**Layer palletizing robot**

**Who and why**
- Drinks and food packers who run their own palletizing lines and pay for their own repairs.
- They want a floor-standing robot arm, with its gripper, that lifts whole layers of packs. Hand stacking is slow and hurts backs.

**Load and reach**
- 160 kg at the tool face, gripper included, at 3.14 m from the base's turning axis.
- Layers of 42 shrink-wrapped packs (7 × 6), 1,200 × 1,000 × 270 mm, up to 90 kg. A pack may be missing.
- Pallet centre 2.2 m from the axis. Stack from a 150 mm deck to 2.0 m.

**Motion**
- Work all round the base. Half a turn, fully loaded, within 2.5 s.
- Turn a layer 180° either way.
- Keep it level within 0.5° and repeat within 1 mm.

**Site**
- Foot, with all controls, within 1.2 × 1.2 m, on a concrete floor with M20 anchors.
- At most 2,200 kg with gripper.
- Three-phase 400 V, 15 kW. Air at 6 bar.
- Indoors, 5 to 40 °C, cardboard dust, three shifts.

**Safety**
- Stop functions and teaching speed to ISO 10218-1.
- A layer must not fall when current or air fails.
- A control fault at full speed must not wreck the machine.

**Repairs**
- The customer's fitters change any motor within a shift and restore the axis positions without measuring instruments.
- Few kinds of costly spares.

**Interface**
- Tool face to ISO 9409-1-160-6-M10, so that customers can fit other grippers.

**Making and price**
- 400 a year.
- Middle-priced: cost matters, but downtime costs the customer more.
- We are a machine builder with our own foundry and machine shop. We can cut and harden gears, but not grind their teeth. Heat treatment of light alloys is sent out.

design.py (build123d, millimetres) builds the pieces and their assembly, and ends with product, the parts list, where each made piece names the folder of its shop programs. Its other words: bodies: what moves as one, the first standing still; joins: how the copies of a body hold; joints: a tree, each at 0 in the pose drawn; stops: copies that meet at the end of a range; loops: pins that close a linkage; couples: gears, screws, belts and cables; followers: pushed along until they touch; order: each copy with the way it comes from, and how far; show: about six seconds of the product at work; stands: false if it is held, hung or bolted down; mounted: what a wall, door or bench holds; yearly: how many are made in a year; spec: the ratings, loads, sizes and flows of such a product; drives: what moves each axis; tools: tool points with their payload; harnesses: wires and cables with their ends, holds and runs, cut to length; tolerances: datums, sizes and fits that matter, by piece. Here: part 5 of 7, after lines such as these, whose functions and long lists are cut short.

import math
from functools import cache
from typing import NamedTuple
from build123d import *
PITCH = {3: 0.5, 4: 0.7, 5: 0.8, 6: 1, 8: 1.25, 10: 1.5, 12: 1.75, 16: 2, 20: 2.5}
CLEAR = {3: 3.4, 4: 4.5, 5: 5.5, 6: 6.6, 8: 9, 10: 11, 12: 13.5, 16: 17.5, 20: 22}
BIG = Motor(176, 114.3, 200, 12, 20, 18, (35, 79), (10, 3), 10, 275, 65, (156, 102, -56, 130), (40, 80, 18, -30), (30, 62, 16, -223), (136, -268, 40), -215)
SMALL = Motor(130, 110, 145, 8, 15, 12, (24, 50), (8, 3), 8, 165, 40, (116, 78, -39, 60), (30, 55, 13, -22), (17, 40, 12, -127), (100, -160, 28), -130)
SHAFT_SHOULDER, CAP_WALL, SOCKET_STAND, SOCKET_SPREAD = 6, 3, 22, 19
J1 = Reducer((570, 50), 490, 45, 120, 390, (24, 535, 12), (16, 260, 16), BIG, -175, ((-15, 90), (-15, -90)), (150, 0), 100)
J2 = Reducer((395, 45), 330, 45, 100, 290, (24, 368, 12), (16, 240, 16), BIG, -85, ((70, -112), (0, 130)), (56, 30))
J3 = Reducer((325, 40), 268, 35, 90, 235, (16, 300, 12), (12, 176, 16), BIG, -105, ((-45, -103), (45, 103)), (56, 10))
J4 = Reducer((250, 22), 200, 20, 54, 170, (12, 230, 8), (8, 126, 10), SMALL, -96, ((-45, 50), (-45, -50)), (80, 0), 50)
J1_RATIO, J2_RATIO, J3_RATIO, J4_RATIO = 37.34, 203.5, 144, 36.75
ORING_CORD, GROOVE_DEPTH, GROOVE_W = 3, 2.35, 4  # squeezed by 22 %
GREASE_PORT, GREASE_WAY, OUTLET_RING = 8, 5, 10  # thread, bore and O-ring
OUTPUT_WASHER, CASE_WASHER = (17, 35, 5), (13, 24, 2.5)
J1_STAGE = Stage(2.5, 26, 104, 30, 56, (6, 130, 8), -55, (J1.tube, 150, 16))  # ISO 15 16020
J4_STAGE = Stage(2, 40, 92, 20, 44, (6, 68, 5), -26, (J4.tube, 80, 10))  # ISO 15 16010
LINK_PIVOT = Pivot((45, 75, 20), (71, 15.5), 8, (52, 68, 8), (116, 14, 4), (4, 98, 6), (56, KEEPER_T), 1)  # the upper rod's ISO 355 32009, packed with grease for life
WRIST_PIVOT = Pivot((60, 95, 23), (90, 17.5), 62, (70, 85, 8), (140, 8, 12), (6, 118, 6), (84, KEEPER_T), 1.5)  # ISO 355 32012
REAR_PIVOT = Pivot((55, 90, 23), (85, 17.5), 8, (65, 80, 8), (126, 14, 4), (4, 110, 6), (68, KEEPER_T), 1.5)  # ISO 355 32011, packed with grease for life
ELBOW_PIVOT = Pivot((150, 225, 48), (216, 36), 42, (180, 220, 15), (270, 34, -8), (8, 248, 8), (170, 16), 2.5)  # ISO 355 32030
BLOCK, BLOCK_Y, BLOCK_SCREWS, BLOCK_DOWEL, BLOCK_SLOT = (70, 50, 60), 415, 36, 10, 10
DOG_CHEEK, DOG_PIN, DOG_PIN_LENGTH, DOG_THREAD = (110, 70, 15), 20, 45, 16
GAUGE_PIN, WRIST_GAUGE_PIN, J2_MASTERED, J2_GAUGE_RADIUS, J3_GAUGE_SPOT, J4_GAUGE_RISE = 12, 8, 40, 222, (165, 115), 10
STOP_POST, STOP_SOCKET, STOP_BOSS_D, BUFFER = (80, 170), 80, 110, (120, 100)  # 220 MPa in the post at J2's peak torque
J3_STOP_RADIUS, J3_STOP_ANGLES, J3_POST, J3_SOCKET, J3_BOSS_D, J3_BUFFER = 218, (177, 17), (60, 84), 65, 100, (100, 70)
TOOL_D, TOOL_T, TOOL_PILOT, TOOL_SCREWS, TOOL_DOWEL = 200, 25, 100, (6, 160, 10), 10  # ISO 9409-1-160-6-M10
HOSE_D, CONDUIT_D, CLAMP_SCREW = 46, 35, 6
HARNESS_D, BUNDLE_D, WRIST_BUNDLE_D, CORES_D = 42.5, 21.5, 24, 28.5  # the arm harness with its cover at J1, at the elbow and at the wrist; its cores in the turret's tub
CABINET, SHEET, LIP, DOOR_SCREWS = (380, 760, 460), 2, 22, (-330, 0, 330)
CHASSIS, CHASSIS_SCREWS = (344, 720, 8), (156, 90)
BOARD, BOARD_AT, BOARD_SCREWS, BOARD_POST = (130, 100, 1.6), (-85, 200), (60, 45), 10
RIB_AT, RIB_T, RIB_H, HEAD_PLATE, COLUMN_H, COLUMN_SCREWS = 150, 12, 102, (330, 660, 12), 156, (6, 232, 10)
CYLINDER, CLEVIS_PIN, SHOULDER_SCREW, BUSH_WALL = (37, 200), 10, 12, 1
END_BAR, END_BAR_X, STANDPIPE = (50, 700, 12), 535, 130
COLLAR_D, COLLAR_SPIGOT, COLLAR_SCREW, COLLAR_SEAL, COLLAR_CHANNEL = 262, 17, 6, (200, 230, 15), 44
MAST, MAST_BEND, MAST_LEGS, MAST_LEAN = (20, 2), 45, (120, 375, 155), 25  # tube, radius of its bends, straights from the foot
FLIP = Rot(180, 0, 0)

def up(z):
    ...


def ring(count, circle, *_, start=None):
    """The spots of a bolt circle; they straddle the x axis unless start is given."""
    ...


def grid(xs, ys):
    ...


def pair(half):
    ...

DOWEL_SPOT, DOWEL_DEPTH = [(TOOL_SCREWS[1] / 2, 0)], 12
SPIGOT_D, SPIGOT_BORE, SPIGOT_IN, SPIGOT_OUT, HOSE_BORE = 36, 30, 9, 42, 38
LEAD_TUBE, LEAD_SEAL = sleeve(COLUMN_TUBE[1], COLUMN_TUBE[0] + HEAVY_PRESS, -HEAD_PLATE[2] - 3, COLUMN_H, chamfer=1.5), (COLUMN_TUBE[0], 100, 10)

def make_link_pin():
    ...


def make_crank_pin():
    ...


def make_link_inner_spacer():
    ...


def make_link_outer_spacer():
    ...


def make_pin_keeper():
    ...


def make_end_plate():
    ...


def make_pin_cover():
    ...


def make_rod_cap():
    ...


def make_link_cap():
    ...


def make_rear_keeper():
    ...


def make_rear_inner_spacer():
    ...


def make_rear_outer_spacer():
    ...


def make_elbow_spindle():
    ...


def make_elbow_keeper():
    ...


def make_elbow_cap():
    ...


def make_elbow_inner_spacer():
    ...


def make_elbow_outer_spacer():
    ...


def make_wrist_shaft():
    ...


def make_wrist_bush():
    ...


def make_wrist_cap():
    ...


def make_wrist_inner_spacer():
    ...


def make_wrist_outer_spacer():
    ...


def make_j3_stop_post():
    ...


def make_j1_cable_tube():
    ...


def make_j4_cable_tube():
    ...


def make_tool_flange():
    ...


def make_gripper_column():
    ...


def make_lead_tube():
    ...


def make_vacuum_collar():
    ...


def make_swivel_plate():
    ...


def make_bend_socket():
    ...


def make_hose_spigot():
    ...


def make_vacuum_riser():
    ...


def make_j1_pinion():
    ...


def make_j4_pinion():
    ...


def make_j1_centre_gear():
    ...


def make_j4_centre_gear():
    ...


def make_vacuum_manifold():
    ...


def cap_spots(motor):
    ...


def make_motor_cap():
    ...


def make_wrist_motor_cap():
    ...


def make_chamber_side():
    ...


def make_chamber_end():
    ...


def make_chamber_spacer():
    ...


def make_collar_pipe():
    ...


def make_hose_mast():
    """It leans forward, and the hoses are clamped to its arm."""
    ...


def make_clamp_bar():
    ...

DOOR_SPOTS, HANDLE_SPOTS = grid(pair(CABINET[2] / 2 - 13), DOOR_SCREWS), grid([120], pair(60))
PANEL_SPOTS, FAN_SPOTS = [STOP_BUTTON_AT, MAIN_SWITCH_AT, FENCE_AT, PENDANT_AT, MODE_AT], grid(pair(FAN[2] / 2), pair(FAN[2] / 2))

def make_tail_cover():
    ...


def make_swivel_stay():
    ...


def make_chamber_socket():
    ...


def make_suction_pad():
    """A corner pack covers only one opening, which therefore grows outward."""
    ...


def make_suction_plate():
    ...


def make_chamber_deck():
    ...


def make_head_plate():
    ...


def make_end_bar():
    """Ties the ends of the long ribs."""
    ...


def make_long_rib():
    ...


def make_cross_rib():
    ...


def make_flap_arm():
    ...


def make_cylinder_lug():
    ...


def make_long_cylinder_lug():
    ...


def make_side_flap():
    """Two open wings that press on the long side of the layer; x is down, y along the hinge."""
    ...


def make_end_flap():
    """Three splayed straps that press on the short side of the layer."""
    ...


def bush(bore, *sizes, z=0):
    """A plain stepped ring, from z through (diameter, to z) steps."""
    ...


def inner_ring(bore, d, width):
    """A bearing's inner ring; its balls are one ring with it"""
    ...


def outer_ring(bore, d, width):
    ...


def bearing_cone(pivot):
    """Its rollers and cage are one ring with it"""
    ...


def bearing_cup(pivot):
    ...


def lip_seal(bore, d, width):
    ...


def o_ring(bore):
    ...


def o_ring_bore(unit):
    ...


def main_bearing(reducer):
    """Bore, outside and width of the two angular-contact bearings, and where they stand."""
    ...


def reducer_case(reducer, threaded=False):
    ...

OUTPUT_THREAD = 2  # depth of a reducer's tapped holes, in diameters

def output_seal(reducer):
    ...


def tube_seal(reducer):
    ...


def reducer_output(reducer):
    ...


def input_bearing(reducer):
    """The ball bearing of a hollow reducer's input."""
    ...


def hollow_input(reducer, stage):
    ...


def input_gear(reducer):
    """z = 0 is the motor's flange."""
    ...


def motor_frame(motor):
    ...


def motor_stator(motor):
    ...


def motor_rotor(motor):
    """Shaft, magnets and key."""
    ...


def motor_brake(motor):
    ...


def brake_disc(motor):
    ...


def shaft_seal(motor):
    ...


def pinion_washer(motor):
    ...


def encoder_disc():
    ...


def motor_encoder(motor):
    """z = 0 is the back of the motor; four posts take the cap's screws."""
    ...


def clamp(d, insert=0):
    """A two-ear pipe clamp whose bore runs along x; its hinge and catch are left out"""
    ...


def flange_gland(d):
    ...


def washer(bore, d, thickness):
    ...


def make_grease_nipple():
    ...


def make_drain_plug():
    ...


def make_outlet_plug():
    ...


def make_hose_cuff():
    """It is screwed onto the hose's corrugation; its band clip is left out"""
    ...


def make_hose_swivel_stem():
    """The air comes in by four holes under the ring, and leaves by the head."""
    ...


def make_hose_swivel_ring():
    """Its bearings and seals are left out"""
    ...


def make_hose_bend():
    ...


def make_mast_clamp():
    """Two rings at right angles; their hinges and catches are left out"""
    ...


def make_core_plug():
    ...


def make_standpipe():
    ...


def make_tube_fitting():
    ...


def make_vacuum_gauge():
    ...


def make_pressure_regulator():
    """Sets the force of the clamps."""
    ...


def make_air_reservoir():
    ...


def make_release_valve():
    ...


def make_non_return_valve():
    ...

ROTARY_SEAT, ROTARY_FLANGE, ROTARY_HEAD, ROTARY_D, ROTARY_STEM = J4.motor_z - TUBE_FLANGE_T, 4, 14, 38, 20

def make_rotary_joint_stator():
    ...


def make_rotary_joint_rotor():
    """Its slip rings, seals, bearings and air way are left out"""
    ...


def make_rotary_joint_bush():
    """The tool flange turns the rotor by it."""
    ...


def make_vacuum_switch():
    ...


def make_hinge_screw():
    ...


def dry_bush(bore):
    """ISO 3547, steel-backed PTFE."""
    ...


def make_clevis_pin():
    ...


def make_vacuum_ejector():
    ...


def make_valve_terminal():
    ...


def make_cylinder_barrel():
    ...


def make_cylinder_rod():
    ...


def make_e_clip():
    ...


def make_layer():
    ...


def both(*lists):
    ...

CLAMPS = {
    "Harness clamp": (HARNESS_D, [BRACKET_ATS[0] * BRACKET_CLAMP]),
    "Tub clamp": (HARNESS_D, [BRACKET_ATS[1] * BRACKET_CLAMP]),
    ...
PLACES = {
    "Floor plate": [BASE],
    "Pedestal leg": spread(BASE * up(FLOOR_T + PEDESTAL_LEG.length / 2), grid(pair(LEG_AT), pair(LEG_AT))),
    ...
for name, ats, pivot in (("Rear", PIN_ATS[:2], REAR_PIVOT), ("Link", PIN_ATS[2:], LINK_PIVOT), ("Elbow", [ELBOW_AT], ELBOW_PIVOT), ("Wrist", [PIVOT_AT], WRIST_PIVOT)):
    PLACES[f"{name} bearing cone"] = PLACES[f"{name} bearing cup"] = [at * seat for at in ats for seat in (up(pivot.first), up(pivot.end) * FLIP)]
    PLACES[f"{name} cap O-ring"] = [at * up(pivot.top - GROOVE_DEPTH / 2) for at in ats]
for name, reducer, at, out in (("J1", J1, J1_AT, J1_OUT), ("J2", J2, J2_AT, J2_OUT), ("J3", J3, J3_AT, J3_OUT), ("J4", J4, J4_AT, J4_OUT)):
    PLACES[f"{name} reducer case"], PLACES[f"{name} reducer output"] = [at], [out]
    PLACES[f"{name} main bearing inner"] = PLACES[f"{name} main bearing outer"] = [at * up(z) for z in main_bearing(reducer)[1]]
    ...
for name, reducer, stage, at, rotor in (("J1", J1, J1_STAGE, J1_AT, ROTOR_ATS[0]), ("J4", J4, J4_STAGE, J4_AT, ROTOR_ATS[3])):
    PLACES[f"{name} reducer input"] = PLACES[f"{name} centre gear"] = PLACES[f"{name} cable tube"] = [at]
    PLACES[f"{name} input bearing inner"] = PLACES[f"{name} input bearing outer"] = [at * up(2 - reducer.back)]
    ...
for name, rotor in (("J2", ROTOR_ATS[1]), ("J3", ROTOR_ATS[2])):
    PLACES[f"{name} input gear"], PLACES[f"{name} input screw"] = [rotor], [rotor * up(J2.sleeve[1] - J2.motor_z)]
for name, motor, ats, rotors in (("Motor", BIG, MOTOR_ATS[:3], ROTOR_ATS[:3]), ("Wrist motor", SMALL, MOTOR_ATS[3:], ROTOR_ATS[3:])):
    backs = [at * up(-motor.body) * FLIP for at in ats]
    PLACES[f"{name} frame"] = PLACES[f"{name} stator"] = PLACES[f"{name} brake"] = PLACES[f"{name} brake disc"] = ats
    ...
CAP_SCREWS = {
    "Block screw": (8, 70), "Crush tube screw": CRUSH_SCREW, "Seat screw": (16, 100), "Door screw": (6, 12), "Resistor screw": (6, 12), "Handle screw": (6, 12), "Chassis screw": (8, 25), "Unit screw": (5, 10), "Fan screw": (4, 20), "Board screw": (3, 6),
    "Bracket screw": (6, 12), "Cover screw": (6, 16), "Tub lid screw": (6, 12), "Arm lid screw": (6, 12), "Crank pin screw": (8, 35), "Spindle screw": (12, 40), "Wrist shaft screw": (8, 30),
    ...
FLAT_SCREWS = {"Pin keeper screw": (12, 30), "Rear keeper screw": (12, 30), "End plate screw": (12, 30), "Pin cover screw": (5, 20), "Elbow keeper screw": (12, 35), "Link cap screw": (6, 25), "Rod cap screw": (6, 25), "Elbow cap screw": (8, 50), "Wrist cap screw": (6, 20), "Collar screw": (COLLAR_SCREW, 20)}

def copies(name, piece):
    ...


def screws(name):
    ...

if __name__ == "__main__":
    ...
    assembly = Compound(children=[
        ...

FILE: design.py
        *copies("Stop buffer", bush(STOP_POST[0] - 3.5, BUFFER)),  # Stop buffer
        *copies("J3 stop post", make_j3_stop_post()),  # J3 stop post
        *copies("J3 stop buffer", bush(J3_POST[0] - 3.5, J3_BUFFER)),  # J3 stop buffer
        *screws("J1 output screw"),  # J1 output screw
        *screws("J2 output screw"),  # J2 output screw
        *copies("J3 output washer", washer(*OUTPUT_WASHER)),  # J3 output washer
        *copies("J3 case washer", washer(*CASE_WASHER)),  # J3 case washer
        *screws("J3 output screw"),  # J3 output screw
        *screws("J4 output screw"),  # J4 output screw
        *copies("Outlet O-ring", o_ring(OUTLET_RING)),  # Outlet O-ring
        *copies("Outlet plug", make_outlet_plug()),  # Outlet plug
        *copies("Pivot nipple", make_grease_nipple()),  # Pivot nipple
        *copies("Pivot plug", make_outlet_plug()),  # Pivot plug
        *copies("Link pin", make_link_pin()),  # Link pin
        *copies("Crank pin", make_crank_pin()),  # Crank pin
        *screws("Crank pin screw"),  # Crank pin screw
        *copies("Rear inner spacer", make_rear_inner_spacer()),  # Rear inner spacer
        *copies("Rear outer spacer", make_rear_outer_spacer()),  # Rear outer spacer
        *copies("Rear seal", lip_seal(*REAR_PIVOT.seal)),  # Rear seal
        *copies("Rear keeper", make_rear_keeper()),  # Rear keeper
        *screws("Rear keeper screw"),  # Rear keeper screw
        *copies("Link inner spacer", make_link_inner_spacer()),  # Link inner spacer
        *copies("Link outer spacer", make_link_outer_spacer()),  # Link outer spacer
        *copies("Link seal", lip_seal(*LINK_PIVOT.seal)),  # Link seal
        *copies("Pin keeper", make_pin_keeper()),  # Pin keeper
        *screws("Pin keeper screw"),  # Pin keeper screw
        *copies("Pin cover", make_pin_cover()),  # Pin cover
        *screws("Pin cover screw"),  # Pin cover screw
        *copies("End plate", make_end_plate()),  # End plate
        *copies("Swivel plate", make_swivel_plate()),  # Swivel plate
        *screws("End plate screw"),  # End plate screw
        *copies("Link cap", make_link_cap()),  # Link cap
        *copies("Rod cap", make_rod_cap()),  # Rod cap
        *screws("Link cap screw"),  # Link cap screw
        *screws("Rod cap screw"),  # Rod cap screw
        *copies("Elbow spindle", make_elbow_spindle()),  # Elbow spindle
        *screws("Spindle screw"),  # Spindle screw
        *copies("Elbow seal", lip_seal(*ELBOW_PIVOT.seal)),  # Elbow seal
        *copies("Elbow keeper", make_elbow_keeper()),  # Elbow keeper
        *screws("Elbow keeper screw"),  # Elbow keeper screw
        *copies("Elbow cap", make_elbow_cap()),  # Elbow cap
        *copies("Elbow inner spacer", make_elbow_inner_spacer()),  # Elbow inner spacer
        *copies("Elbow outer spacer", make_elbow_outer_spacer()),  # Elbow outer spacer
        *screws("Elbow cap screw"),  # Elbow cap screw
        *copies("Wrist shaft", make_wrist_shaft()),  # Wrist shaft
        *copies("Wrist bush", make_wrist_bush()),  # Wrist bush
        *copies("Wrist inner spacer", make_wrist_inner_spacer()),  # Wrist inner spacer
        *copies("Wrist outer spacer", make_wrist_outer_spacer()),  # Wrist outer spacer
        *screws("Wrist shaft screw"),  # Wrist shaft screw
        *copies("Wrist seal", lip_seal(*WRIST_PIVOT.seal)),  # Wrist seal
        *copies("Wrist cap", make_wrist_cap()),  # Wrist cap
        *screws("Wrist cap screw"),  # Wrist cap screw
        *copies("Tool flange", make_tool_flange()),  # Tool flange
        *copies("Tool dowel", bush(0, (TOOL_DOWEL, 24))),  # Tool dowel
        *copies("Conduit clamp", clamp(CONDUIT_D)),  # Conduit clamp
        *screws("Conduit clamp screw"),  # Conduit clamp screw
        *copies("Harness clamp", clamp(HARNESS_D)),  # Harness clamp
        *screws("Harness clamp screw"),  # Harness clamp screw
        *copies("Tub clamp", clamp(HARNESS_D, CORES_D)),  # Tub clamp
        *screws("Tub clamp screw"),  # Tub clamp screw
        *copies("Clamp bar", make_clamp_bar()),  # Clamp bar
        *screws("Clamp bar screw"),  # Clamp bar screw
        *copies("Link clamp", clamp(CONDUIT_D)),  # Link clamp
        *screws("Link clamp screw"),  # Link clamp screw
        *copies("Wrist clamp", clamp(WRIST_BUNDLE_D)),  # Wrist clamp
        *screws("Wrist clamp screw"),  # Wrist clamp screw
        *copies("Bundle clamp", clamp(BUNDLE_D)),  # Bundle clamp
        *screws("Bundle clamp screw"),  # Bundle clamp screw
        *copies("Hose clamp", clamp(HOSE_D)),  # Hose clamp
        *screws("Hose clamp screw"),  # Hose clamp screw
        *copies("Flange gland", flange_gland(BUNDLE_D)),  # Flange gland
        *copies("Nose gland", flange_gland(WRIST_BUNDLE_D)),  # Nose gland
        *screws("Gland screw"),  # Gland screw
        *copies("Rotary joint stator", make_rotary_joint_stator()),  # Rotary joint stator
        *copies("Rotary joint rotor", make_rotary_joint_rotor()),  # Rotary joint rotor
        *copies("Rotary joint bush", make_rotary_joint_bush()),  # Rotary joint bush
        *copies("Tail cover", make_tail_cover()),  # Tail cover
        *screws("Tail cover screw"),  # Tail cover screw
        *copies("Vacuum ejector", make_vacuum_ejector()),  # Vacuum ejector
        *screws("Ejector screw"),  # Ejector screw
        *copies("Swivel stay", make_swivel_stay()),  # Swivel stay
        *screws("Stay screw"),  # Stay screw
        *copies("Hose swivel ring", make_hose_swivel_ring()),  # Hose swivel ring
        *copies("Hose swivel stem", make_hose_swivel_stem()),  # Hose swivel stem
        *screws("Swivel screw"),  # Swivel screw
        *copies("Vacuum manifold", make_vacuum_manifold()),  # Vacuum manifold
        *screws("Manifold screw"),  # Manifold screw
        *copies("Core plug", make_core_plug()),  # Core plug
        *copies("Hose mast", make_hose_mast()),  # Hose mast
        *copies("Mast clamp", make_mast_clamp()),  # Mast clamp
        *screws("Mast screw"),  # Mast screw
        *copies("Vacuum collar", make_vacuum_collar()),  # Vacuum collar
        *screws("Collar screw"),  # Collar screw
        *copies("Collar seal", lip_seal(*COLLAR_SEAL)),  # Collar seal
        *copies("Collar pipe", make_collar_pipe()),  # Collar pipe
        *copies("Hose spigot", make_hose_spigot()),  # Hose spigot
        *copies("Non-return valve", make_non_return_valve()),  # Non-return valve
        *copies("Hose cuff", make_hose_cuff()),  # Hose cuff
        *copies("Hose bend", make_hose_bend()),  # Hose bend
        *copies("Bend socket", make_bend_socket()),  # Bend socket
        *copies("Gripper column", make_gripper_column()),  # Gripper column
        *copies("Lead tube", make_lead_tube()),  # Lead tube
        *copies("Lead seal", lip_seal(*LEAD_SEAL)),  # Lead seal
        *screws("Tool screw"),  # Tool screw
        *screws("Column screw"),  # Column screw
        *copies("Head plate", make_head_plate()),  # Head plate
        *copies("Long rib", make_long_rib()),  # Long rib
        *copies("Cross rib", make_cross_rib()),  # Cross rib
        *copies("Chamber deck", make_chamber_deck()),  # Chamber deck
        *copies("Chamber side", make_chamber_side()),  # Chamber side
        *copies("Chamber end", make_chamber_end()),  # Chamber end
        *copies("Chamber spacer", make_chamber_spacer()),  # Chamber spacer
        *copies("Suction plate", make_suction_plate()),  # Suction plate
        *copies("Suction pad", make_suction_pad()),  # Suction pad
        *copies("Vacuum riser", make_vacuum_riser()),  # Vacuum riser
        *copies("Chamber socket", make_chamber_socket()),  # Chamber socket
        *copies("Tube fitting", make_tube_fitting()),  # Tube fitting
        *copies("Standpipe", make_standpipe()),  # Standpipe
        *copies("Release valve", make_release_valve()),  # Release valve
        *copies("Vacuum gauge", make_vacuum_gauge()),  # Vacuum gauge
        *copies("End bar", make_end_bar()),  # End bar
        *copies("Air reservoir", make_air_reservoir()),  # Air reservoir
        *copies("Pressure regulator", make_pressure_regulator()),  # Pressure regulator
        *screws("End bar screw"),  # End bar screw
        *copies("Vacuum switch", make_vacuum_switch()),  # Vacuum switch
        *copies("Valve terminal", make_valve_terminal()),  # Valve terminal
        *screws("Valve screw"),  # Valve screw
        *copies("End flap", make_end_flap()),  # End flap
        *copies("Side flap", make_side_flap()),  # Side flap
        *copies("Flap arm", make_flap_arm()),  # Flap arm
        *copies("Hinge screw", make_hinge_screw()),  # Hinge screw
        *copies("Hinge bush", dry_bush(SHOULDER_SCREW)),  # Hinge bush
        *copies("Clevis bush", dry_bush(CLEVIS_PIN)),  # Clevis bush
        *copies("Cylinder lug", make_cylinder_lug()),  # Cylinder lug
        *copies("Long cylinder lug", make_long_cylinder_lug()),  # Long cylinder lug
        *copies("Cylinder barrel", make_cylinder_barrel()),  # Cylinder barrel
        *copies("Cylinder rod", make_cylinder_rod()),  # Cylinder rod
        *copies("Clevis pin", make_clevis_pin()),  # Clevis pin
        *copies("E clip", make_e_clip()),  # E clip
        *copies("Layer", make_layer()),  # Layer
        *copies("Rear bearing cone", bearing_cone(REAR_PIVOT)),  # Rear bearing cone
        *copies("Rear bearing cup", bearing_cup(REAR_PIVOT)),  # Rear bearing cup
        *copies("Rear cap O-ring", o_ring(REAR_PIVOT.bearing[1] + 1)),  # Rear cap O-ring
        *copies("Link bearing cone", bearing_cone(LINK_PIVOT)),  # Link bearing cone
        *copies("Link bearing cup", bearing_cup(LINK_PIVOT)),  # Link bearing cup
        *copies("Link cap O-ring", o_ring(LINK_PIVOT.bearing[1] + 1)),  # Link cap O-ring
        *copies("Elbow bearing cone", bearing_cone(ELBOW_PIVOT)),  # Elbow bearing cone
        *copies("Elbow bearing cup", bearing_cup(ELBOW_PIVOT)),  # Elbow bearing cup
        *copies("Elbow cap O-ring", o_ring(ELBOW_PIVOT.bearing[1] + 1)),  # Elbow cap O-ring
        *copies("Wrist bearing cone", bearing_cone(WRIST_PIVOT)),  # Wrist bearing cone
        *copies("Wrist bearing cup", bearing_cup(WRIST_PIVOT)),  # Wrist bearing cup
        *copies("Wrist cap O-ring", o_ring(WRIST_PIVOT.bearing[1] + 1)),  # Wrist cap O-ring
        *copies("J1 reducer case", reducer_case(J1)),  # J1 reducer case
        *copies("J1 reducer output", reducer_output(J1)),  # J1 reducer output
        *copies("J1 main bearing inner", inner_ring(*main_bearing(J1)[0])),  # J1 main bearing inner
        *copies("J1 main bearing outer", outer_ring(*main_bearing(J1)[0])),  # J1 main bearing outer
        *copies("J1 output seal", lip_seal(*output_seal(J1))),  # J1 output seal
        *copies("J1 case O-ring", o_ring(o_ring_bore(J1))),  # J1 case O-ring
        *screws("J1 case screw"),  # J1 case screw
        *copies("Grease nipple", make_grease_nipple()),  # Grease nipple
        *copies("Drain plug", make_drain_plug()),  # Drain plug
        *copies("J2 reducer case", reducer_case(J2)),  # J2 reducer case
        *copies("J2 reducer output", reducer_output(J2)),  # J2 reducer output
        *copies("J2 main bearing inner", inner_ring(*main_bearing(J2)[0])),  # J2 main bearing inner
        *copies("J2 main bearing outer", outer_ring(*main_bearing(J2)[0])),  # J2 main bearing outer
        *copies("J2 output seal", lip_seal(*output_seal(J2))),  # J2 output seal
        *copies("J2 case O-ring", o_ring(o_ring_bore(J2))),  # J2 case O-ring
        *screws("J2 case screw"),  # J2 case screw
        *copies("J3 reducer case", reducer_case(J3, threaded=True)),  # J3 reducer case
        *copies("J3 reducer output", reducer_output(J3)),  # J3 reducer output
        *copies("J3 main bearing inner", inner_ring(*main_bearing(J3)[0])),  # J3 main bearing inner
        *copies("J3 main bearing outer", outer_ring(*main_bearing(J3)[0])),  # J3 main bearing outer
        *copies("J3 output seal", lip_seal(*output_seal(J3))),  # J3 output seal
        *copies("J3 case O-ring", o_ring(o_ring_bore(J3))),  # J3 case O-ring
        *screws("J3 case screw"),  # J3 case screw
        *copies("J4 reducer case", reducer_case(J4)),  # J4 reducer case
        *copies("J4 reducer output", reducer_output(J4)),  # J4 reducer output
        *copies("J4 main bearing inner", inner_ring(*main_bearing(J4)[0])),  # J4 main bearing inner
        *copies("J4 main bearing outer", outer_ring(*main_bearing(J4)[0])),  # J4 main bearing outer
        *copies("J4 output seal", lip_seal(*output_seal(J4))),  # J4 output seal
        *copies("J4 case O-ring", o_ring(o_ring_bore(J4))),  # J4 case O-ring
        *screws("J4 case screw"),  # J4 case screw
        *copies("J1 reducer input", hollow_input(J1, J1_STAGE)),  # J1 reducer input
        *copies("J1 centre gear", make_j1_centre_gear()),  # J1 centre gear
        *copies("J1 gear bearing inner", inner_ring(*J1_STAGE.bearing)),  # J1 gear bearing inner
        *copies("J1 gear bearing outer", outer_ring(*J1_STAGE.bearing)),  # J1 gear bearing outer
        *copies("J1 cable tube", make_j1_cable_tube()),  # J1 cable tube
        *copies("J1 input bearing inner", inner_ring(*input_bearing(J1))),  # J1 input bearing inner
        *copies("J1 input bearing outer", outer_ring(*input_bearing(J1))),  # J1 input bearing outer
        *screws("J1 gear screw"),  # J1 gear screw
        *copies("J1 tube seal", lip_seal(*tube_seal(J1))),  # J1 tube seal
        *copies("J1 tube O-ring", o_ring(J1.tube + 3)),  # J1 tube O-ring
        *screws("J1 tube screw"),  # J1 tube screw
        *copies("J1 pinion", make_j1_pinion()),  # J1 pinion
        *copies("J1 pinion washer", pinion_washer(J1.motor)),  # J1 pinion washer
        *screws("J1 pinion screw"),  # J1 pinion screw
        *copies("J4 reducer input", hollow_input(J4, J4_STAGE)),  # J4 reducer input
        *copies("J4 centre gear", make_j4_centre_gear()),  # J4 centre gear
        *copies("J4 gear bearing inner", inner_ring(*J4_STAGE.bearing)),  # J4 gear bearing inner
        *copies("J4 gear bearing outer", outer_ring(*J4_STAGE.bearing)),  # J4 gear bearing outer
        *copies("J4 cable tube", make_j4_cable_tube()),  # J4 cable tube
        *copies("J4 input bearing inner", inner_ring(*input_bearing(J4))),  # J4 input bearing inner
        *copies("J4 input bearing outer", outer_ring(*input_bearing(J4))),  # J4 input bearing outer
        *screws("J4 gear screw"),  # J4 gear screw
        *copies("J4 tube seal", lip_seal(*tube_seal(J4))),  # J4 tube seal
        *copies("J4 tube O-ring", o_ring(J4.tube + 3)),  # J4 tube O-ring
        *screws("J4 tube screw"),  # J4 tube screw
        *copies("J4 pinion", make_j4_pinion()),  # J4 pinion
        *copies("J4 pinion washer", pinion_washer(J4.motor)),  # J4 pinion washer
        *screws("J4 pinion screw"),  # J4 pinion screw
        *copies("J2 input gear", input_gear(J2)),  # J2 input gear
        *screws("J2 input screw"),  # J2 input screw
        *copies("J3 input gear", input_gear(J3)),  # J3 input gear
        *screws("J3 input screw"),  # J3 input screw
        *copies("Motor frame", motor_frame(BIG)),  # Motor frame
        *copies("Motor stator", motor_stator(BIG)),  # Motor stator
        *copies("Motor brake", motor_brake(BIG)),  # Motor brake
        *copies("Motor brake disc", brake_disc(BIG)),  # Motor brake disc
        *copies("Motor rotor", motor_rotor(BIG)),  # Motor rotor
        *copies("Motor front bearing inner", inner_ring(*BIG.front_bearing[:3])),  # Motor front bearing inner
        *copies("Motor front bearing outer", outer_ring(*BIG.front_bearing[:3])),  # Motor front bearing outer
        *copies("Motor rear bearing inner", inner_ring(*BIG.rear_bearing[:3])),  # Motor rear bearing inner
        *copies("Motor rear bearing outer", outer_ring(*BIG.rear_bearing[:3])),  # Motor rear bearing outer
        *copies("Motor shaft seal", shaft_seal(BIG)),  # Motor shaft seal
        *copies("Motor O-ring", o_ring(o_ring_bore(BIG))),  # Motor O-ring
        *copies("Motor encoder", motor_encoder(BIG)),  # Motor encoder
        *copies("Motor encoder disc", encoder_disc()),  # Motor encoder disc
        *copies("Motor cap", make_motor_cap()),  # Motor cap
        *screws("Motor cap screw"),  # Motor cap screw
        *screws("Motor screw"),  # Motor screw
        *copies("Wrist motor frame", motor_frame(SMALL)),  # Wrist motor frame
        *copies("Wrist motor stator", motor_stator(SMALL)),  # Wrist motor stator
        *copies("Wrist motor brake", motor_brake(SMALL)),  # Wrist motor brake
        *copies("Wrist motor brake disc", brake_disc(SMALL)),  # Wrist motor brake disc
        *copies("Wrist motor rotor", motor_rotor(SMALL)),  # Wrist motor rotor
        *copies("Wrist motor front bearing inner", inner_ring(*SMALL.front_bearing[:3])),  # Wrist motor front bearing inner
        *copies("Wrist motor front bearing outer", outer_ring(*SMALL.front_bearing[:3])),  # Wrist motor front bearing outer
        *copies("Wrist motor rear bearing inner", inner_ring(*SMALL.rear_bearing[:3])),  # Wrist motor rear bearing inner
        *copies("Wrist motor rear bearing outer", outer_ring(*SMALL.rear_bearing[:3])),  # Wrist motor rear bearing outer
        *copies("Wrist motor shaft seal", shaft_seal(SMALL)),  # Wrist motor shaft seal
        *copies("Wrist motor O-ring", o_ring(o_ring_bore(SMALL))),  # Wrist motor O-ring
        *copies("Wrist motor encoder", motor_encoder(SMALL)),  # Wrist motor encoder
        *copies("Wrist motor encoder disc", encoder_disc()),  # Wrist motor encoder disc
        *copies("Wrist motor cap", make_wrist_motor_cap()),  # Wrist motor cap
        *screws("Wrist motor cap screw"),  # Wrist motor cap screw
        *screws("Wrist motor screw"),  # Wrist motor screw
    ])


# ================================================================ pieces
def slug(name):
    return name.lower().replace(" ", "_")


def spot(at, x=0, y=0, z=0):
    return [round(v, 3) for v in (at * Pos(x, y, z)).position]


def way(at, x=0, y=0, z=1):
    return [round(v, 6) for v in ((at * Pos(x, y, z)).position - at.position).normalized()]


def threads(d, depth, at=Location(), spots=((0, 0),), male=False, pitch=None):
    return [{"male": male, "d": d, "pitch": pitch or PITCH[d], "from": spot(at, *xy), "to": spot(at, *xy, -depth)} for xy in spots]


def made(material, finish, *names):
    return {name: {"folder": slug(name), "material": material, "finish": finish} for name in names}


def bought(what, grams, finish="steel", material="steel", **more):
    return {"bought": what, "finish": finish, "material": material, "grams": round(grams), **more}


def rubber(what, grams):
    return bought(what, grams, "black rubber", "rubber NBR")


def sizes(*numbers):
    return "x".join(f"{n:g}" for n in numbers)


YELLOW, DARK, GREY, PALE, BLACK, RED = "#f7cf0a paint", "#38343f paint", "#55536a paint", "#9c9ab8 paint", "black paint", "#d80f32 plastic"
# Screws have thread lock, unless they are opened often, carry the earth, or touch plastics that it cracks
LOCKS = {**dict.fromkeys(("Door screw", "Handle screw", "Board screw", "Chassis screw"), ""), **dict.fromkeys(("Unit screw", "Motor cap screw", "Wrist motor cap screw"), " with nylon patch")}
PAINTED_OVER = ("End plate screw", "Pin cover screw", "J2 reducer case", "J3 reducer case")
PIECES = {
    **made("ductile iron", DARK, "J1 seat"),
    **made("ductile iron", YELLOW, "Turret", "Lower arm", "Rear link"),  # EN-GJS-500-7
    **made("aluminium A356", YELLOW, "Bell crank", "Forearm", "Wrist body"),  # T6 before machining: 12 h at 540 C, quenched in hot water, aged 4 h at 155 C
    **made("mild steel S235", DARK, "Floor plate", "Pedestal leg", "Long rail", "Short rail", "Deck plate", "Top plate", "Mastering block", "Dog cheek", "Tapped dog cheek", "Dog anvil", "Crush tube"),
    **made("wear steel 450 HB", DARK, "Stop dog"),
    **made("mild steel S235", YELLOW, "Turret cover"),
    **made("aluminium 6061-T6", YELLOW, "Rod eye", "Rod tube", "Rod sleeve"),  # grows with the forearm, so that the flange stays level when warm
    **made("mild steel S235", "zinc steel", "Harness bracket", "Chassis plate"),
    **made("mild steel S235", "steel", "J1 cable tube", "J4 cable tube"),
    **made("steel DC01", YELLOW, "Tub lid", "Arm lid"),
    **made("steel DC01", BLACK, "Tail cover"),
    **made("mild steel S235", BLACK, "Swivel stay", "Hose mast"),
    **made("steel DC01", GREY, "Cabinet shell", "Cabinet vent end", "Cabinet switch end", "Cabinet door"),
    **made("steel DC01", PALE, "Air duct", "Duct roof"),
    **made("alloy steel 42CrMo4", "steel", "Link pin", "Elbow spindle"),
    **made("alloy steel 42CrMo4", "blackened steel", "Stop post", "J3 stop post"),
    **made("alloy steel 42CrMo4", YELLOW, "Wrist shaft", "Crank pin"),
    **made("steel C45", "steel", "Pin keeper", "Link inner spacer", "Link outer spacer", "Rear keeper", "Rear inner spacer", "Rear outer spacer", "Elbow keeper", "Elbow inner spacer", "Elbow outer spacer", "Wrist bush", "Wrist inner spacer", "Wrist outer spacer"),
    **made("steel C45", YELLOW, "End plate", "Swivel plate", "Pin cover"),
    **made("steel C45", "blackened steel", "Tool flange"),
    **made("case-hardening steel 16MnCr5", "steel", "J1 pinion", "J4 pinion", "J1 centre gear", "J4 centre gear"),
    **made("aluminium 6061-T6", YELLOW, "Elbow cap", "Wrist cap", "Rod cap"),
    **made("aluminium 6061-T6", BLACK, "Link cap", "Head plate", "Long rib", "Cross rib", "Chamber socket", "Flap arm", "Cylinder lug", "Long cylinder lug", "Clamp bar", "End flap", "End bar", "Bend socket", "Vacuum manifold"),
    **made("aluminium 6061-T6", "black anodised", "Gripper column", "Vacuum collar", "Collar pipe"),
    **made("aluminium 6063-T6", BLACK, "Chamber side", "Chamber end", "Chamber spacer"),
    **made("aluminium 5052-H32", BLACK, "Chamber deck", "Suction plate"),
    **made("aluminium 6061-T6", "aluminium", "Side flap", "Vacuum riser", "Hose spigot", "Lead tube"),
    **made("foam", "black rubber", "Suction pad"),
    **made("PC-ABS V0", RED, "Motor cap", "Wrist motor cap"),
    **made("FR4", "green plastic", "Stop board"),
    **{name: {"bought": f"{standard} M{sizes(*size)}" + LOCKS.get(name, " with thread lock"), "finish": "blackened steel"} for standard, table in (("ISO4762", CAP_SCREWS), ("ISO10642", FLAT_SCREWS)) for name, size in table.items()},
    "Clinch nut": {"bought": "CLINCH M6"},
    "Tool dowel": {"bought": f"ISO2338 {TOOL_DOWEL}x24"},
    "Block dowel": {"bought": f"ISO2338 {sizes(BLOCK_DOWEL, 2 * DOWEL_DEPTH)}"},
    "Dog screw": bought(f"shoulder screw ISO7379 {sizes(DOG_PIN, DOG_PIN_LENGTH)} M{DOG_THREAD}, thread cut to {DOG_CHEEK[2]}, with thread lock", 200, "blackened steel", threads=threads(DOG_THREAD, DOG_CHEEK[2], male=True)),
    "J3 output washer": bought(f"hardened washer {sizes(*OUTPUT_WASHER)}", 29, "blackened steel"),
    "J3 case washer": bought(f"hardened washer {sizes(*CASE_WASHER)}", 6, "blackened steel"),
    "Outlet O-ring": {"bought": f"ORING {sizes(OUTLET_RING, ORING_CORD)}", "material": "rubber NBR"},
    "E clip": {"bought": "DIN6799 8"},
    "Hinge screw": bought("shoulder screw ISO7379 12x16 M10, thread cut to 12, with thread lock", 35, "blackened steel", threads=threads(10, RIB_T, male=True)),
    "Hinge bush": bought("PTFE-lined steel bush 12x14x10", 3),

    "Clevis bush": bought("PTFE-lined steel bush 10x12x10", 3),
    "Clevis pin": bought("grooved clevis pin 10 x 22", 20),
    **dict.fromkeys(("Grease nipple", "Pivot nipple"), bought("grease nipple DIN71412 A M8", 8, "zinc steel", threads=threads(8, 8, male=True))),
    **dict.fromkeys(("Outlet plug", "Pivot plug"), bought("socket screw plug M8 with thread sealant", 3, "zinc steel", threads=threads(8, 8, male=True))),
    "Lifting plug": bought("collar screw plug M20 with sealing ring", 75, "blackened steel", threads=threads(20, 14, male=True)),
    "Drain plug": bought("screw plug M8 with sealing ring", 10, "zinc steel", threads=threads(8, 8, male=True)),
    "Stop buffer": rubber(f"buffer sleeve {sizes(BUFFER[0], STOP_POST[0] - 2, BUFFER[1])}, 90 Shore A", 840),
    "J3 stop buffer": rubber(f"buffer sleeve {sizes(J3_BUFFER[0], J3_POST[0] - 2, J3_BUFFER[1])}, 90 Shore A", 470),
    "Cabinet grommet": rubber("split cable entry for a 64 hole, with gel seals for a conduit and a pair of cables, IP54", 40),
    "Door gasket": bought("self-adhesive EPDM foam gasket strip 18 x 3", 20, "black rubber", "foam"),
    "Brake resistor": bought("brake resistor 22 ohm 2000 W in a sealed aluminium housing with thermal cut-out contact, IP65", 4800, BLACK, "aluminium"),
    "Resistor guard": bought("the brake resistor's slotted touch guard, IP20", 1400, BLACK),
    **dict.fromkeys(("Thermal contact gland", "Resistor gland"), bought("cable gland M16x1.5, 5 to 10", 10, "grey plastic", "PA6", threads=threads(16, 10, male=True, pitch=1.5))),
    "Resistor gland nut": bought("gland nut M16x1.5", 2, "grey plastic", "PA6", threads=threads(16, 5, up(5), pitch=1.5)),
    "Fan filter": bought("fan filter cassette 120 with G3 mat", 45, "black plastic", "PA6"),
    "Mode switch": bought("key switch 22 mm, automatic or teach, two contacts 24 V 3 A", 70, "black plastic", "PA6", threads=threads(22, 14, male=True, pitch=1)),
    "Gauge plug": rubber(f"dust plug for a {GAUGE_PIN} hole", 4),
    "Cover grommet": rubber("oval grommet 48 x 100", 7),
    "Door handle": bought("bow handle 120, M6", 60, "black plastic", "PA6-GF30", threads=threads(6, 14, FLIP, grid([0], pair(HANDLE_SPOTS[1][1])))),
    "Stop button": bought("emergency stop button 22 mm, two NC contacts 24 V 3 A", 60, "red plastic", "PA6", threads=threads(22, 14, male=True, pitch=1)),
    "Main switch": bought("lockable rotary handle 22 mm for a main switch", 60, "red plastic", "PA6", threads=threads(22, 22, male=True, pitch=1)),
    "Main switch block": bought("three-pole main switch block 400 V 32 A", 180, "dark grey plastic", "PA6", threads=threads(22, 16, up(-SHEET - 6), pitch=1)),
    "Fence socket": bought("ten-pole panel socket 22 mm with lead, for the gate's interlock, outside stop buttons and reset button, 24 V 2 A", 30, "black plastic", "PA6", threads=threads(22, 14, male=True, pitch=1)),
    "Pendant socket": bought("hybrid panel socket 22 mm with leads: Ethernet with power, and eight poles for the pendant's stop button and enabling switch", 30, "black plastic", "PA6", threads=threads(22, 14, male=True, pitch=1)),
    "Cabinet fan": bought("fan 120 x 38, 24 V 18 W, 320 m3/h, tapped M4", 390, BLACK, "aluminium", threads=threads(4, 10, spots=FAN_SPOTS)),
    "Door earth stud": bought("weld-on earth stud M6 with nut", 12, "zinc steel"),
    "Panel nut": bought("panel nut M22x1", 3, "black plastic", "PA6", threads=threads(22, 6, up(6), pitch=1)),
    "Mains gland": bought("cable gland M25x1.5, 13 to 18", 25, "grey plastic", "PA6", threads=threads(25, 11, male=True, pitch=1.5)),
    "Mains gland nut": bought("gland nut M25x1.5", 4, "grey plastic", "PA6", threads=threads(25, 6, up(6), pitch=1.5)),
    "Earth terminal": bought("earth stud M6 with toothed lock washer and nut", 14, "brass", "brass", threads=threads(6, CHASSIS[2] - 1, male=True)),
    "Tie mount": bought("self-adhesive cable tie mount 28 x 28", 2, "white plastic", "PA6"),
    "Board post": bought("hexagon spacer M3 x 10, male-female", 2, "brass", "brass", threads=threads(3, 4, male=True) + threads(3, 6, up(BOARD_POST))),
    "Servo amplifier": bought("four-axis servo amplifier 3 x 400 V 15 kVA, 3 x 80 A and 40 A peak, with fan, brake chopper and 24 V 36 W control supply", 10000, "#e8c820 plastic", "aluminium"),
    "Processor unit": bought("robot processor unit 24 V 60 W with 16 inputs, 16 outputs and fan", 2600, "#e8c820 plastic", "aluminium"),
    "Safety controller": bought("configurable safety controller 24 V 8 W, category 4 PL e: 20 inputs, test pulses, monitored reset, contactor feedback and delayed outputs", 350, "#e8c820 plastic", "PC"),
    "Transformer": bought("control transformer 400 V to 230 V 400 VA with fuses", 6200, "dark grey paint"),
    "Battery box": bought("encoder battery box 6 V", 420, "black plastic", "ABS"),
    "Power supply": bought("power supply 230 V to 24 V 12.5 A 300 W", 1000, "aluminium", "aluminium"),
    "Main breaker": bought("three-pole circuit breaker 400 V 25 A", 700, "light grey plastic", "PA6"),
    "Contactor": bought("three-pole contactor 400 V 32 A with mirror contact, coil 24 V 5 W", 550, "dark grey plastic", "PA6"),
    **dict.fromkeys(("Conduit clamp", "Link clamp"), bought(f"hinged conduit clamp {CONDUIT_D}", 45, "black plastic", "PA6")),
    **{name: bought(f"hinged conduit clamp {CLAMPS[name][0]} with strain relief insert", 1.2 * CLAMPS[name][0], "black plastic", "PA6") for name in ("Harness clamp", "Bundle clamp", "Wrist clamp")},
    "Tub clamp": bought(f"hinged conduit clamp {HARNESS_D} with reducing insert {CORES_D}", 65, "black plastic", "PA6"),
    "Hose clamp": bought(f"hinged hose clamp {HOSE_D}", 60, "black plastic", "PA6"),
    "Hose cuff": bought(f"clamp-on cuff for {HOSE_BORE} suction hose", 40, "black plastic", "PP"),
    "Hose bend": bought(f"clamp-on bend 90 degrees for {HOSE_BORE} suction hose", 180, "white plastic", "PP"),
    **{f"Hose swivel {part}": bought(f"flanged swivel joint DN{SPIGOT_BORE} for vacuum, with two hose tails {HOSE_BORE}", grams, BLACK, "aluminium") for part, grams in (("ring", 700), ("stem", 560))},
    "Mast clamp": bought(f"hinged crossover clamp for a {MAST[0]} tube and a {HOSE_D} hose", 25, "black plastic", "PA6"),
    "Core plug": bought(f"cup plug DIN443 {SPIGOT_D}", 20, "zinc steel"),
    "Collar seal": rubber(f"radial shaft seal {sizes(*COLLAR_SEAL)}", 190),
    "Lead seal": rubber(f"radial shaft seal {sizes(*LEAD_SEAL)}", 35),
    "Tube fitting": bought("push-in fitting M16 for a 16 tube", 30, "zinc steel", "brass", threads=threads(16, 10, male=True)),
    "Standpipe": bought(f"extension nipple M16 x {STANDPIPE}", 95, "aluminium", "aluminium", threads=threads(16, 12, male=True) + threads(16, 15, up(STANDPIPE))),
    "Vacuum gauge": bought("vacuum gauge 63, M16", 160, "aluminium", "aluminium", threads=threads(16, 12, male=True)),
    "Pressure regulator": bought("pressure regulator 0.5 to 8 bar with gauge and foot", 420, "aluminium", "aluminium"),
    "Air reservoir": bought("air reservoir 0.35 l 10 bar with foot", 330, "aluminium", "aluminium"),
    **{name: bought(f"split flange conduit gland {d}", 30, "black plastic", "PA6") for name, d in (("Flange gland", BUNDLE_D), ("Nose gland", WRIST_BUNDLE_D))},
    **{f"Rotary joint {part}": bought("rotary joint with slip ring: one air way 10 bar, eight circuits 24 V 2 A", grams, "aluminium", "aluminium") for part, grams in (("stator", 430), ("rotor", 220))},
    "Rotary joint bush": rubber(f"rubber drive bush {sizes(ROTARY_D, J4.tube + 6, 15)}", 25),
    "Non-return valve": bought("flap non-return valve insert 30 for vacuum", 20, "aluminium", "aluminium"),
    "Vacuum ejector": bought("multistage vacuum ejector 6 bar, 2400 l/min, 0.6 bar of vacuum at most, with silencer, normally open 24 V 2 W supply valve and supply pressure switch", 2400, "black paint", "aluminium"),
    "Valve terminal": bought("valve terminal, six spring-return 5/2 valves 24 V 1 W, an input block, and a non-return valve in its inlet", 1300, "aluminium", "aluminium"),
    "Release valve": bought("air-piloted vacuum release valve M16", 260, "aluminium", "aluminium", threads=threads(16, 12, male=True)),
    "Vacuum switch": bought("vacuum sensor 24 V, PNP, M16", 90, "aluminium", "aluminium", threads=threads(16, 12, male=True)),
    "Cylinder barrel": bought("air cylinder 32 x 25 with clevises, 6 bar", 380, "aluminium", "aluminium"),
    "Cylinder rod": bought("air cylinder 32 x 25 with clevises, 6 bar", 170),
    "Layer": bought("layer of 42 shrink-wrapped packs", 84000, "#e8843a plastic", "PET", prop=True),
}
for name, code, grams, pivot in (("Rear", 32011, 550, REAR_PIVOT), ("Link", 32009, 340, LINK_PIVOT), ("Elbow", 32030, 6400, ELBOW_PIVOT), ("Wrist", 32012, 590, WRIST_PIVOT)):
    for part, share in (("cone", 0.65), ("cup", 0.35)):
        PIECES[f"{name} bearing {part}"] = bought(f"tapered roller bearing {code}, {sizes(*pivot.bearing)}", share * grams)
    PIECES[f"{name} cap O-ring"] = {"bought": f"ORING {sizes(pivot.bearing[1] + 1, ORING_CORD)}", "material": "rubber NBR"}
    PIECES[f"{name} seal"] = rubber(f"radial shaft seal {sizes(*pivot.seal)}", pivot.seal[1] / 3)

# The parts of the bought drives, each with its share of the unit's mass
REDUCER_PARTS = {"reducer case": 0.38, "reducer output": 0.52, "main bearing inner": 0.02, "main bearing outer": 0.01, "output seal": 0.001, "reducer input": 0.03, "input bearing inner": 0.004, "input bearing outer": 0.003}
MOTOR_PARTS = {"frame": 0.24, "stator": 0.36, "rotor": 0.25, "brake": 0.1, "brake disc": 0.008, "front bearing inner": 0.007, "front bearing outer": 0.005, "rear bearing inner": 0.004, "rear bearing outer": 0.003, "shaft seal": 0.001, "encoder": 0.02, "encoder disc": 0.001}
for name, reducer, grams, what in (("J1", J1, 160000, f"hollow cycloidal reducer {J1_RATIO}:1, 4900 N m"), ("J2", J2, 102000, f"cycloidal reducer {J2_RATIO}:1, 7000 N m"), ("J3", J3, 54000, f"cycloidal reducer {J3_RATIO}:1, 4900 N m"), ("J4", J4, 19500, f"hollow cycloidal reducer {J4_RATIO}:1, 980 N m")):
    for part, share in REDUCER_PARTS.items():
        if f"{name} {part}" in PLACES:
            PIECES[f"{name} {part}"] = rubber(what, share * grams) if "seal" in part else bought(what, share * grams, "blackened steel" if "reducer" in part else "steel")
    PIECES[f"{name} reducer output"]["threads"] = threads(reducer.output_screws[2], OUTPUT_THREAD * reducer.output_screws[2], up(reducer.front), ring(*reducer.output_screws))
    PIECES[f"{name} case O-ring"] = {"bought": f"ORING {sizes(o_ring_bore(reducer), ORING_CORD)}", "material": "rubber NBR"}
    if not reducer.tube:
        PIECES[f"{name} input gear"] = bought(what, 1500)
PIECES["J3 reducer case"]["threads"] = threads(J3.case_screws[2], J3.flange[1], up(J3.flange[1]), ring(*J3.case_screws))
for name, reducer, stage, code, grams in (("J1", J1, J1_STAGE, 16020, 910), ("J4", J4, J4_STAGE, 16010, 180)):
    for part in ("inner", "outer"):
        PIECES[f"{name} gear bearing {part}"] = bought(f"deep groove ball bearing {code} C3, {sizes(*stage.bearing)}", grams / 2)
    PIECES[f"{name} reducer input"]["threads"] = threads(stage.screws[2], 2.5 * stage.screws[2], up(stage.input_z) * FLIP, ring(*stage.screws))
    PIECES[f"{name} tube seal"] = rubber(f"radial shaft seal {sizes(*tube_seal(reducer))}", reducer.tube / 2)
    PIECES[f"{name} tube O-ring"] = {"bought": f"ORING {sizes(reducer.tube + 3, ORING_CORD)}", "material": "rubber NBR"}
    PIECES[f"{name} pinion washer"] = bought(f"shaft end washer {sizes(CLEAR[reducer.motor.end_screw], reducer.motor.shaft[0] + 12, 4)}", reducer.motor.shaft[0] * 1.4)
for name, motor, grams, what in (("Motor", BIG, 32000, "AC servo motor 400 V 5.5 kW 42 N m 18 A 4500 rpm with 24 V 55 N m brake and absolute encoder"), ("Wrist motor", SMALL, 9000, "AC servo motor 400 V 2 kW 12 N m 7 A 4500 rpm with 24 V 12 N m brake and absolute encoder")):
    for part, share in MOTOR_PARTS.items():
        PIECES[f"{name} {part}"] = rubber(what, share * grams) if "seal" in part else bought(what, share * grams, {"frame": BLACK, "stator": "copper", "encoder": "black plastic"}.get(part, "steel"))
    PIECES[f"{name} rotor"]["threads"] = threads(motor.end_screw, 25, up(motor.shaft[1]))
    PIECES[f"{name} encoder"]["threads"] = threads(4, 12, up(motor.cap - CAP_WALL), cap_spots(motor))
    PIECES[f"{name} O-ring"] = {"bought": f"ORING {sizes(o_ring_bore(motor), ORING_CORD)}", "material": "rubber NBR"}
for name in PAINTED_OVER:
    PIECES[name]["finish"] = YELLOW


# ================================================================ bodies and joins
def each(*names):
    return [f"{name}-{k + 1}" for name in names for k in range(len(PLACES.get(name, ())))]


def share(k, count, *names):
    """The copies of set k, counted from 1, where the pieces come in count like sets."""
    return [copy for name in names for n, copy in enumerate(each(name)) if n * count // len(PLACES[name]) == k - 1]


def of(owner, *parts):
    return [f"{owner} {part}" for part in parts]


def motor_parts(axis, *parts):
    return share(axis, 3, *of("Motor", *parts)) if axis < 4 else each(*of("Wrist motor", *parts))


def drive_case(axis):
    """What of a drive stays with the link that carries it."""
    motor = motor_parts(axis, "frame", "stator", "brake", "front bearing outer", "rear bearing outer", "shaft seal", "O-ring", "encoder", "cap", "cap screw", "screw")
    return motor + each(*of(f"J{axis}", "reducer case", "main bearing outer", "output seal", "case O-ring", "case washer", "case screw", "cable tube", "gear bearing inner", "tube O-ring", "tube screw")) + share(axis, 4, "Grease nipple", "Drain plug")


def drive_output(axis):
    return each(*of(f"J{axis}", "reducer output", "main bearing inner", "input bearing outer", "tube seal", "output washer", "output screw"))


def drive_rotor(axis):
    return motor_parts(axis, "rotor", "brake disc", "encoder disc", "front bearing inner", "rear bearing inner") + each(*of(f"J{axis}", "pinion", "pinion washer", "pinion screw", "input gear", "input screw"))


def pivot_of(k):
    """Pins 1 and 2 carry the rear link, 3 and 4 the upper rod: the name of their bearings, and which of its two sets."""
    return ("Rear", k) if k <= 2 else ("Link", k - 2)


def bare_pin(k):
    """The pin, then what holds it in its boss."""
    if k <= 2:
        return share(k, 2, "Crank pin", "Crank pin screw")
    return [f"Link pin-{k - 2}", *(each("Pin cover", "Pin cover screw") if k == 3 else ["End plate-1"]), f"End plate screw-{k - 2}"]


def pin_keeper(k):
    return share(k, 2, "Rear keeper", "Rear keeper screw") if k <= 2 else share(k - 2, 2, "Pin keeper", "Pin keeper screw")


def eye_cap(k):
    return share(k, 2, "Link cap", "Link cap screw") if k <= 2 else share(k - 2, 2, "Rod cap", "Rod cap screw")


def pin(k):
    name, n = pivot_of(k)
    return bare_pin(k) + share(n, 2, *of(name, "bearing cone", "inner spacer")) + pin_keeper(k)


def eye(k):
    name, n = pivot_of(k)
    return share(n, 2, *of(name, "bearing cup", "outer spacer", "seal", "cap O-ring")) + eye_cap(k)


def clamped(name, *numbers):
    count = len(PLACES[name])
    return both(*[share(k, count, name, f"{name} screw") for k in numbers or range(1, count + 1)])


SIDES, FLAPS = (1, 2, 3, 4), ("End flap-1", "Side flap-1", "End flap-2", "Side flap-2")
LUGS = ("Long cylinder lug-1", "Cylinder lug-1", "Long cylinder lug-2", "Cylinder lug-2")
STOP_PARTS, OUTLET_PARTS, SHAFT_END = ("Stop post", "Stop buffer"), ("Outlet O-ring", "Outlet plug"), ["Swivel plate-1", "End plate screw-3"]
SPIGOTS, CUFFS = each("Hose spigot"), each("Hose cuff")
BODIES = {
    "base": each("Floor plate"),
    "stop dog": each("Stop dog"),
    "turret": each("Turret", "Turret cover", "Cover grommet", "Cover screw", "Tub lid", "Tub lid screw") + share(2, 2, "Harness bracket", "Bracket screw") + share(1, 2, *STOP_PARTS, *OUTLET_PARTS) + drive_output(1) + drive_case(2) + pin(1) + clamped("Tub clamp", 1) + clamped("Conduit clamp", 1),
    "lower arm": each("Lower arm", "Arm lid", "Arm lid screw", "Lifting plug", *of("Elbow", "seal", "cap", "cap O-ring", "cap screw", "outer spacer", "bearing cup")) + ["Pivot nipple-1", "Pivot plug-1"] + share(2, 2, *STOP_PARTS) + drive_output(2),
    "forearm": each("Forearm", "Spindle screw", *of("Elbow", "spindle", "keeper", "keeper screw", "inner spacer", "bearing cone"), *of("Wrist", "seal", "cap", "cap O-ring", "cap screw", "outer spacer", "bearing cup"),
                    "Hose clamp", "Hose clamp screw", "Flange gland", "Nose gland", "Gland screw", "Tail cover", "Tail cover screw", "Vacuum ejector", "Ejector screw", "Swivel stay", "Stay screw", "Hose swivel ring") + CUFFS[6:8] + ["Pivot nipple-2", "Pivot plug-2"] + drive_output(3),
    "bell crank": each("Bell crank", "Gauge plug", "J3 stop post", "J3 stop buffer") + drive_case(3) + pin(2) + pin(3) + clamped("Conduit clamp", 2) + clamped("Bundle clamp"),
    "rear link": each("Rear link", "Clamp bar", "Clamp bar screw") + eye(1) + eye(2) + clamped("Link clamp"),
    "upper rod": each("Rod tube", "Rod sleeve", "Rod eye") + eye(3) + eye(4),
    "wrist": each(*of("Wrist", "body", "shaft", "shaft screw", "bush", "inner spacer", "bearing cone"), "Hose swivel stem", "Swivel screw", "Vacuum manifold", "Manifold screw", "Core plug", "Hose mast", "Mast screw", "Mast clamp",
                  "Vacuum collar", *of("Collar", "screw", "seal", "pipe"), "Rotary joint stator") + SPIGOTS[:3] + CUFFS[:3] + CUFFS[8:] + SHAFT_END + drive_case(4) + pin(4) + clamped("Wrist clamp"),
    "gripper": each("Tool flange", "Tool dowel", "Tool screw", "Gripper column", "Column screw", "Head plate", "Long rib", "Cross rib", *of("Chamber", "deck", "side", "end", "spacer", "socket"), "Suction plate", "Suction pad",
                    "Vacuum riser", "Release valve", "Vacuum switch", "Valve terminal", "Valve screw", "Hinge screw", "Cylinder lug", "Long cylinder lug", "Non-return valve", "Rotary joint rotor", "Rotary joint bush",
                    "Lead tube", "Lead seal", "Bend socket", "Hose bend", "Tube fitting", "Standpipe", "Vacuum gauge", "End bar", "End bar screw", "Air reservoir", "Pressure regulator", "Layer")
    + share(2, 2, *OUTLET_PARTS) + SPIGOTS[3:] + CUFFS[3:6] + each("Clevis bush")[::2] + each("Tie mount")[8:14] + drive_output(4),
    **{f"J{axis} rotor": drive_rotor(axis) for axis in (1, 2, 3, 4)},
    **{f"{axis} centre gear": each(*of(axis, "reducer input", "centre gear", "gear screw", "gear bearing outer", "input bearing inner")) for axis in ("J1", "J4")},
    **{f"flap {k}": [FLAPS[k - 1], f"Clevis bush-{2 * k}"] + share(k, 4, "Flap arm", "Hinge bush") for k in SIDES},
    **{f"cylinder {k}": [f"Cylinder barrel-{k}"] + share(2 * k - 1, 8, "Clevis pin", "E clip") for k in SIDES},
    **{f"piston {k}": [f"Cylinder rod-{k}"] + share(2 * k, 8, "Clevis pin", "E clip") for k in SIDES},
}


def joined(how, firsts, seconds):
    return [[a, b, how] for a in firsts for b in seconds]


# Lip seals, clinch nuts and dowels are pressed in by their makers' oversize, and have their nominal sizes here
JOINS = [
    *joined("weld", each("Pedestal leg"), each("Floor plate")),
    *[[f"Pedestal leg-{k + 1}", f"Long rail-{k % 2 + 1}", "weld"] for k in range(4)],
    *joined("weld", each("Short rail"), each("Long rail")),
    *joined("weld", each("Long rail", "Short rail", "Top plate"), each("Deck plate")),
    *joined("weld", each("Dog cheek", "Tapped dog cheek", "Dog anvil"), each("Top plate")),
    *joined("press", each("Block dowel"), each("Top plate")),
    *joined("weld", each("Cabinet vent end", "Cabinet switch end"), each("Cabinet shell")),
    *joined("weld", each("Air duct"), each("Cabinet vent end", "Duct roof")),
    ["Door earth stud-1", "Cabinet door-1", "weld"],
    ["Door gasket-1", "Cabinet door-1", "glue"],
    *joined("press", each("Clinch nut"), each("Cabinet shell")),
    *[[mount, f"{on}-1", "glue"] for mount, on in zip(each("Tie mount"), 8 * ["Servo amplifier"] + ["Chamber deck"] + 5 * ["Head plate"] + 2 * ["Cabinet shell"])],
    ["Cabinet grommet-1", "Cabinet shell-1", "snap"],
    ["Cover grommet-1", "Turret cover-1", "glue"],
    *[[f"{axis} gear bearing outer-1", f"{axis} centre gear-1", "press"] for axis in ("J1", "J4")],
    *[[f"{axis} tube seal-1", f"{axis} reducer output-1", "press"] for axis in ("J1", "J4")],
    *[[a, b, "press"] for a, b in zip(each("Stop buffer", "J3 stop buffer"), each("Stop post", "J3 stop post"))],
    *[[a, b, "press"] for a, b in zip(each("Stop post"), each("Turret", "Lower arm"))],
    *joined("press", each("J3 stop post", "Gauge plug"), each("Bell crank")),
    *[[a, b, "press"] for a, b in zip(each("Crank pin", "Link pin"), each("Turret", "Bell crank", "Bell crank", "Wrist body"))],
    *joined("press", each("Rear seal", "Rear bearing cup"), each("Rear link")),
    *both(*[joined("press", share(k, 2, "Link seal", "Link bearing cup"), [f"Rod eye-{k}"]) for k in (1, 2)]),
    *joined("press", each("Elbow seal", "Elbow bearing cup"), each("Lower arm")),
    *joined("press", ["Wrist seal-1"] + each("Wrist bearing cup"), each("Forearm")),
    ["Wrist seal-2", "Wrist cap-1", "press"],
    *joined("weld", each("Rod sleeve"), each("Rod tube")),
    *[[a, b, "weld"] for a, b in zip(each("Rod sleeve"), each("Rod eye"))],
    *joined("press", each("Rotary joint bush"), each("Tool flange", "Rotary joint rotor")),
    *[[a, b, "glue"] for a, b in zip(each("Non-return valve"), SPIGOTS[5:])],
    ["Tool dowel-1", "Tool flange-1", "press"],
    *[[cuff, on, "clamp"] for cuff, on in zip(CUFFS, SPIGOTS[:6] + each("Vacuum ejector", "Hose swivel ring", "Hose swivel stem", "Collar pipe"))],
    ["Hose bend-1", SPIGOTS[6], "clamp"],
    *[[spigot, on, "press"] for spigot, on in zip(SPIGOTS, each(*3 * ["Vacuum manifold"], *2 * ["Gripper column"], "Vacuum riser", "Bend socket"))],
    *joined("clamp", each("Mast clamp"), each("Hose mast")),
    ["Core plug-1", "Vacuum manifold-1", "press"],
    *joined("press", each("Collar seal"), each("Vacuum collar")),
    *joined("glue", each("Collar pipe"), each("Vacuum collar")),
    ["Lead tube-1", "Gripper column-1", "press"],
    ["Lead seal-1", "Head plate-1", "press"],
    *joined("weld", each("End bar"), each("Long rib")),
    *joined("weld", each("Chamber side", "Chamber end", "Chamber spacer"), each("Suction plate")),
    *joined("weld", each("Chamber side", "Chamber end", "Chamber socket", "Bend socket", "Vacuum riser"), each("Chamber deck")),
    *[[lug, on, "weld"] for lug, on in zip(LUGS, ("Cross rib-1", "Long rib-2", "Cross rib-2", "Long rib-1"))],
    *joined("weld", each("Chamber end"), each("Chamber side")),
    *joined("weld", each("Long rib", "Cross rib"), each("Chamber deck", "Head plate")),
    *[[liner, seat, "press"] for liner, seat in zip(each("Hinge bush"), [arm for k, arm in enumerate(each("Flap arm")) if k % 3 != 1])],
    *[[liner, seat, "press"] for liner, seat in zip(each("Clevis bush"), both(*zip(LUGS, each("Flap arm")[1::3])))],
    ["Suction pad-1", "Suction plate-1", "glue"],
    *both(*[joined("weld", share(k, 4, "Flap arm"), [FLAPS[k - 1]]) for k in SIDES]),
]


# ================================================================ joints and drives
def hinge(name, on, moves, at, limits=None, drawn=0, **more):
    return {"name": name, "type": "hinge", "on": on, "moves": moves, "at": spot(at), "axis": way(at), **({"range": [end - drawn for end in limits]} if limits else {}), **more}


def loop(a, b, at):
    return {"between": [a, b], "at": spot(at), "axis": way(at)}
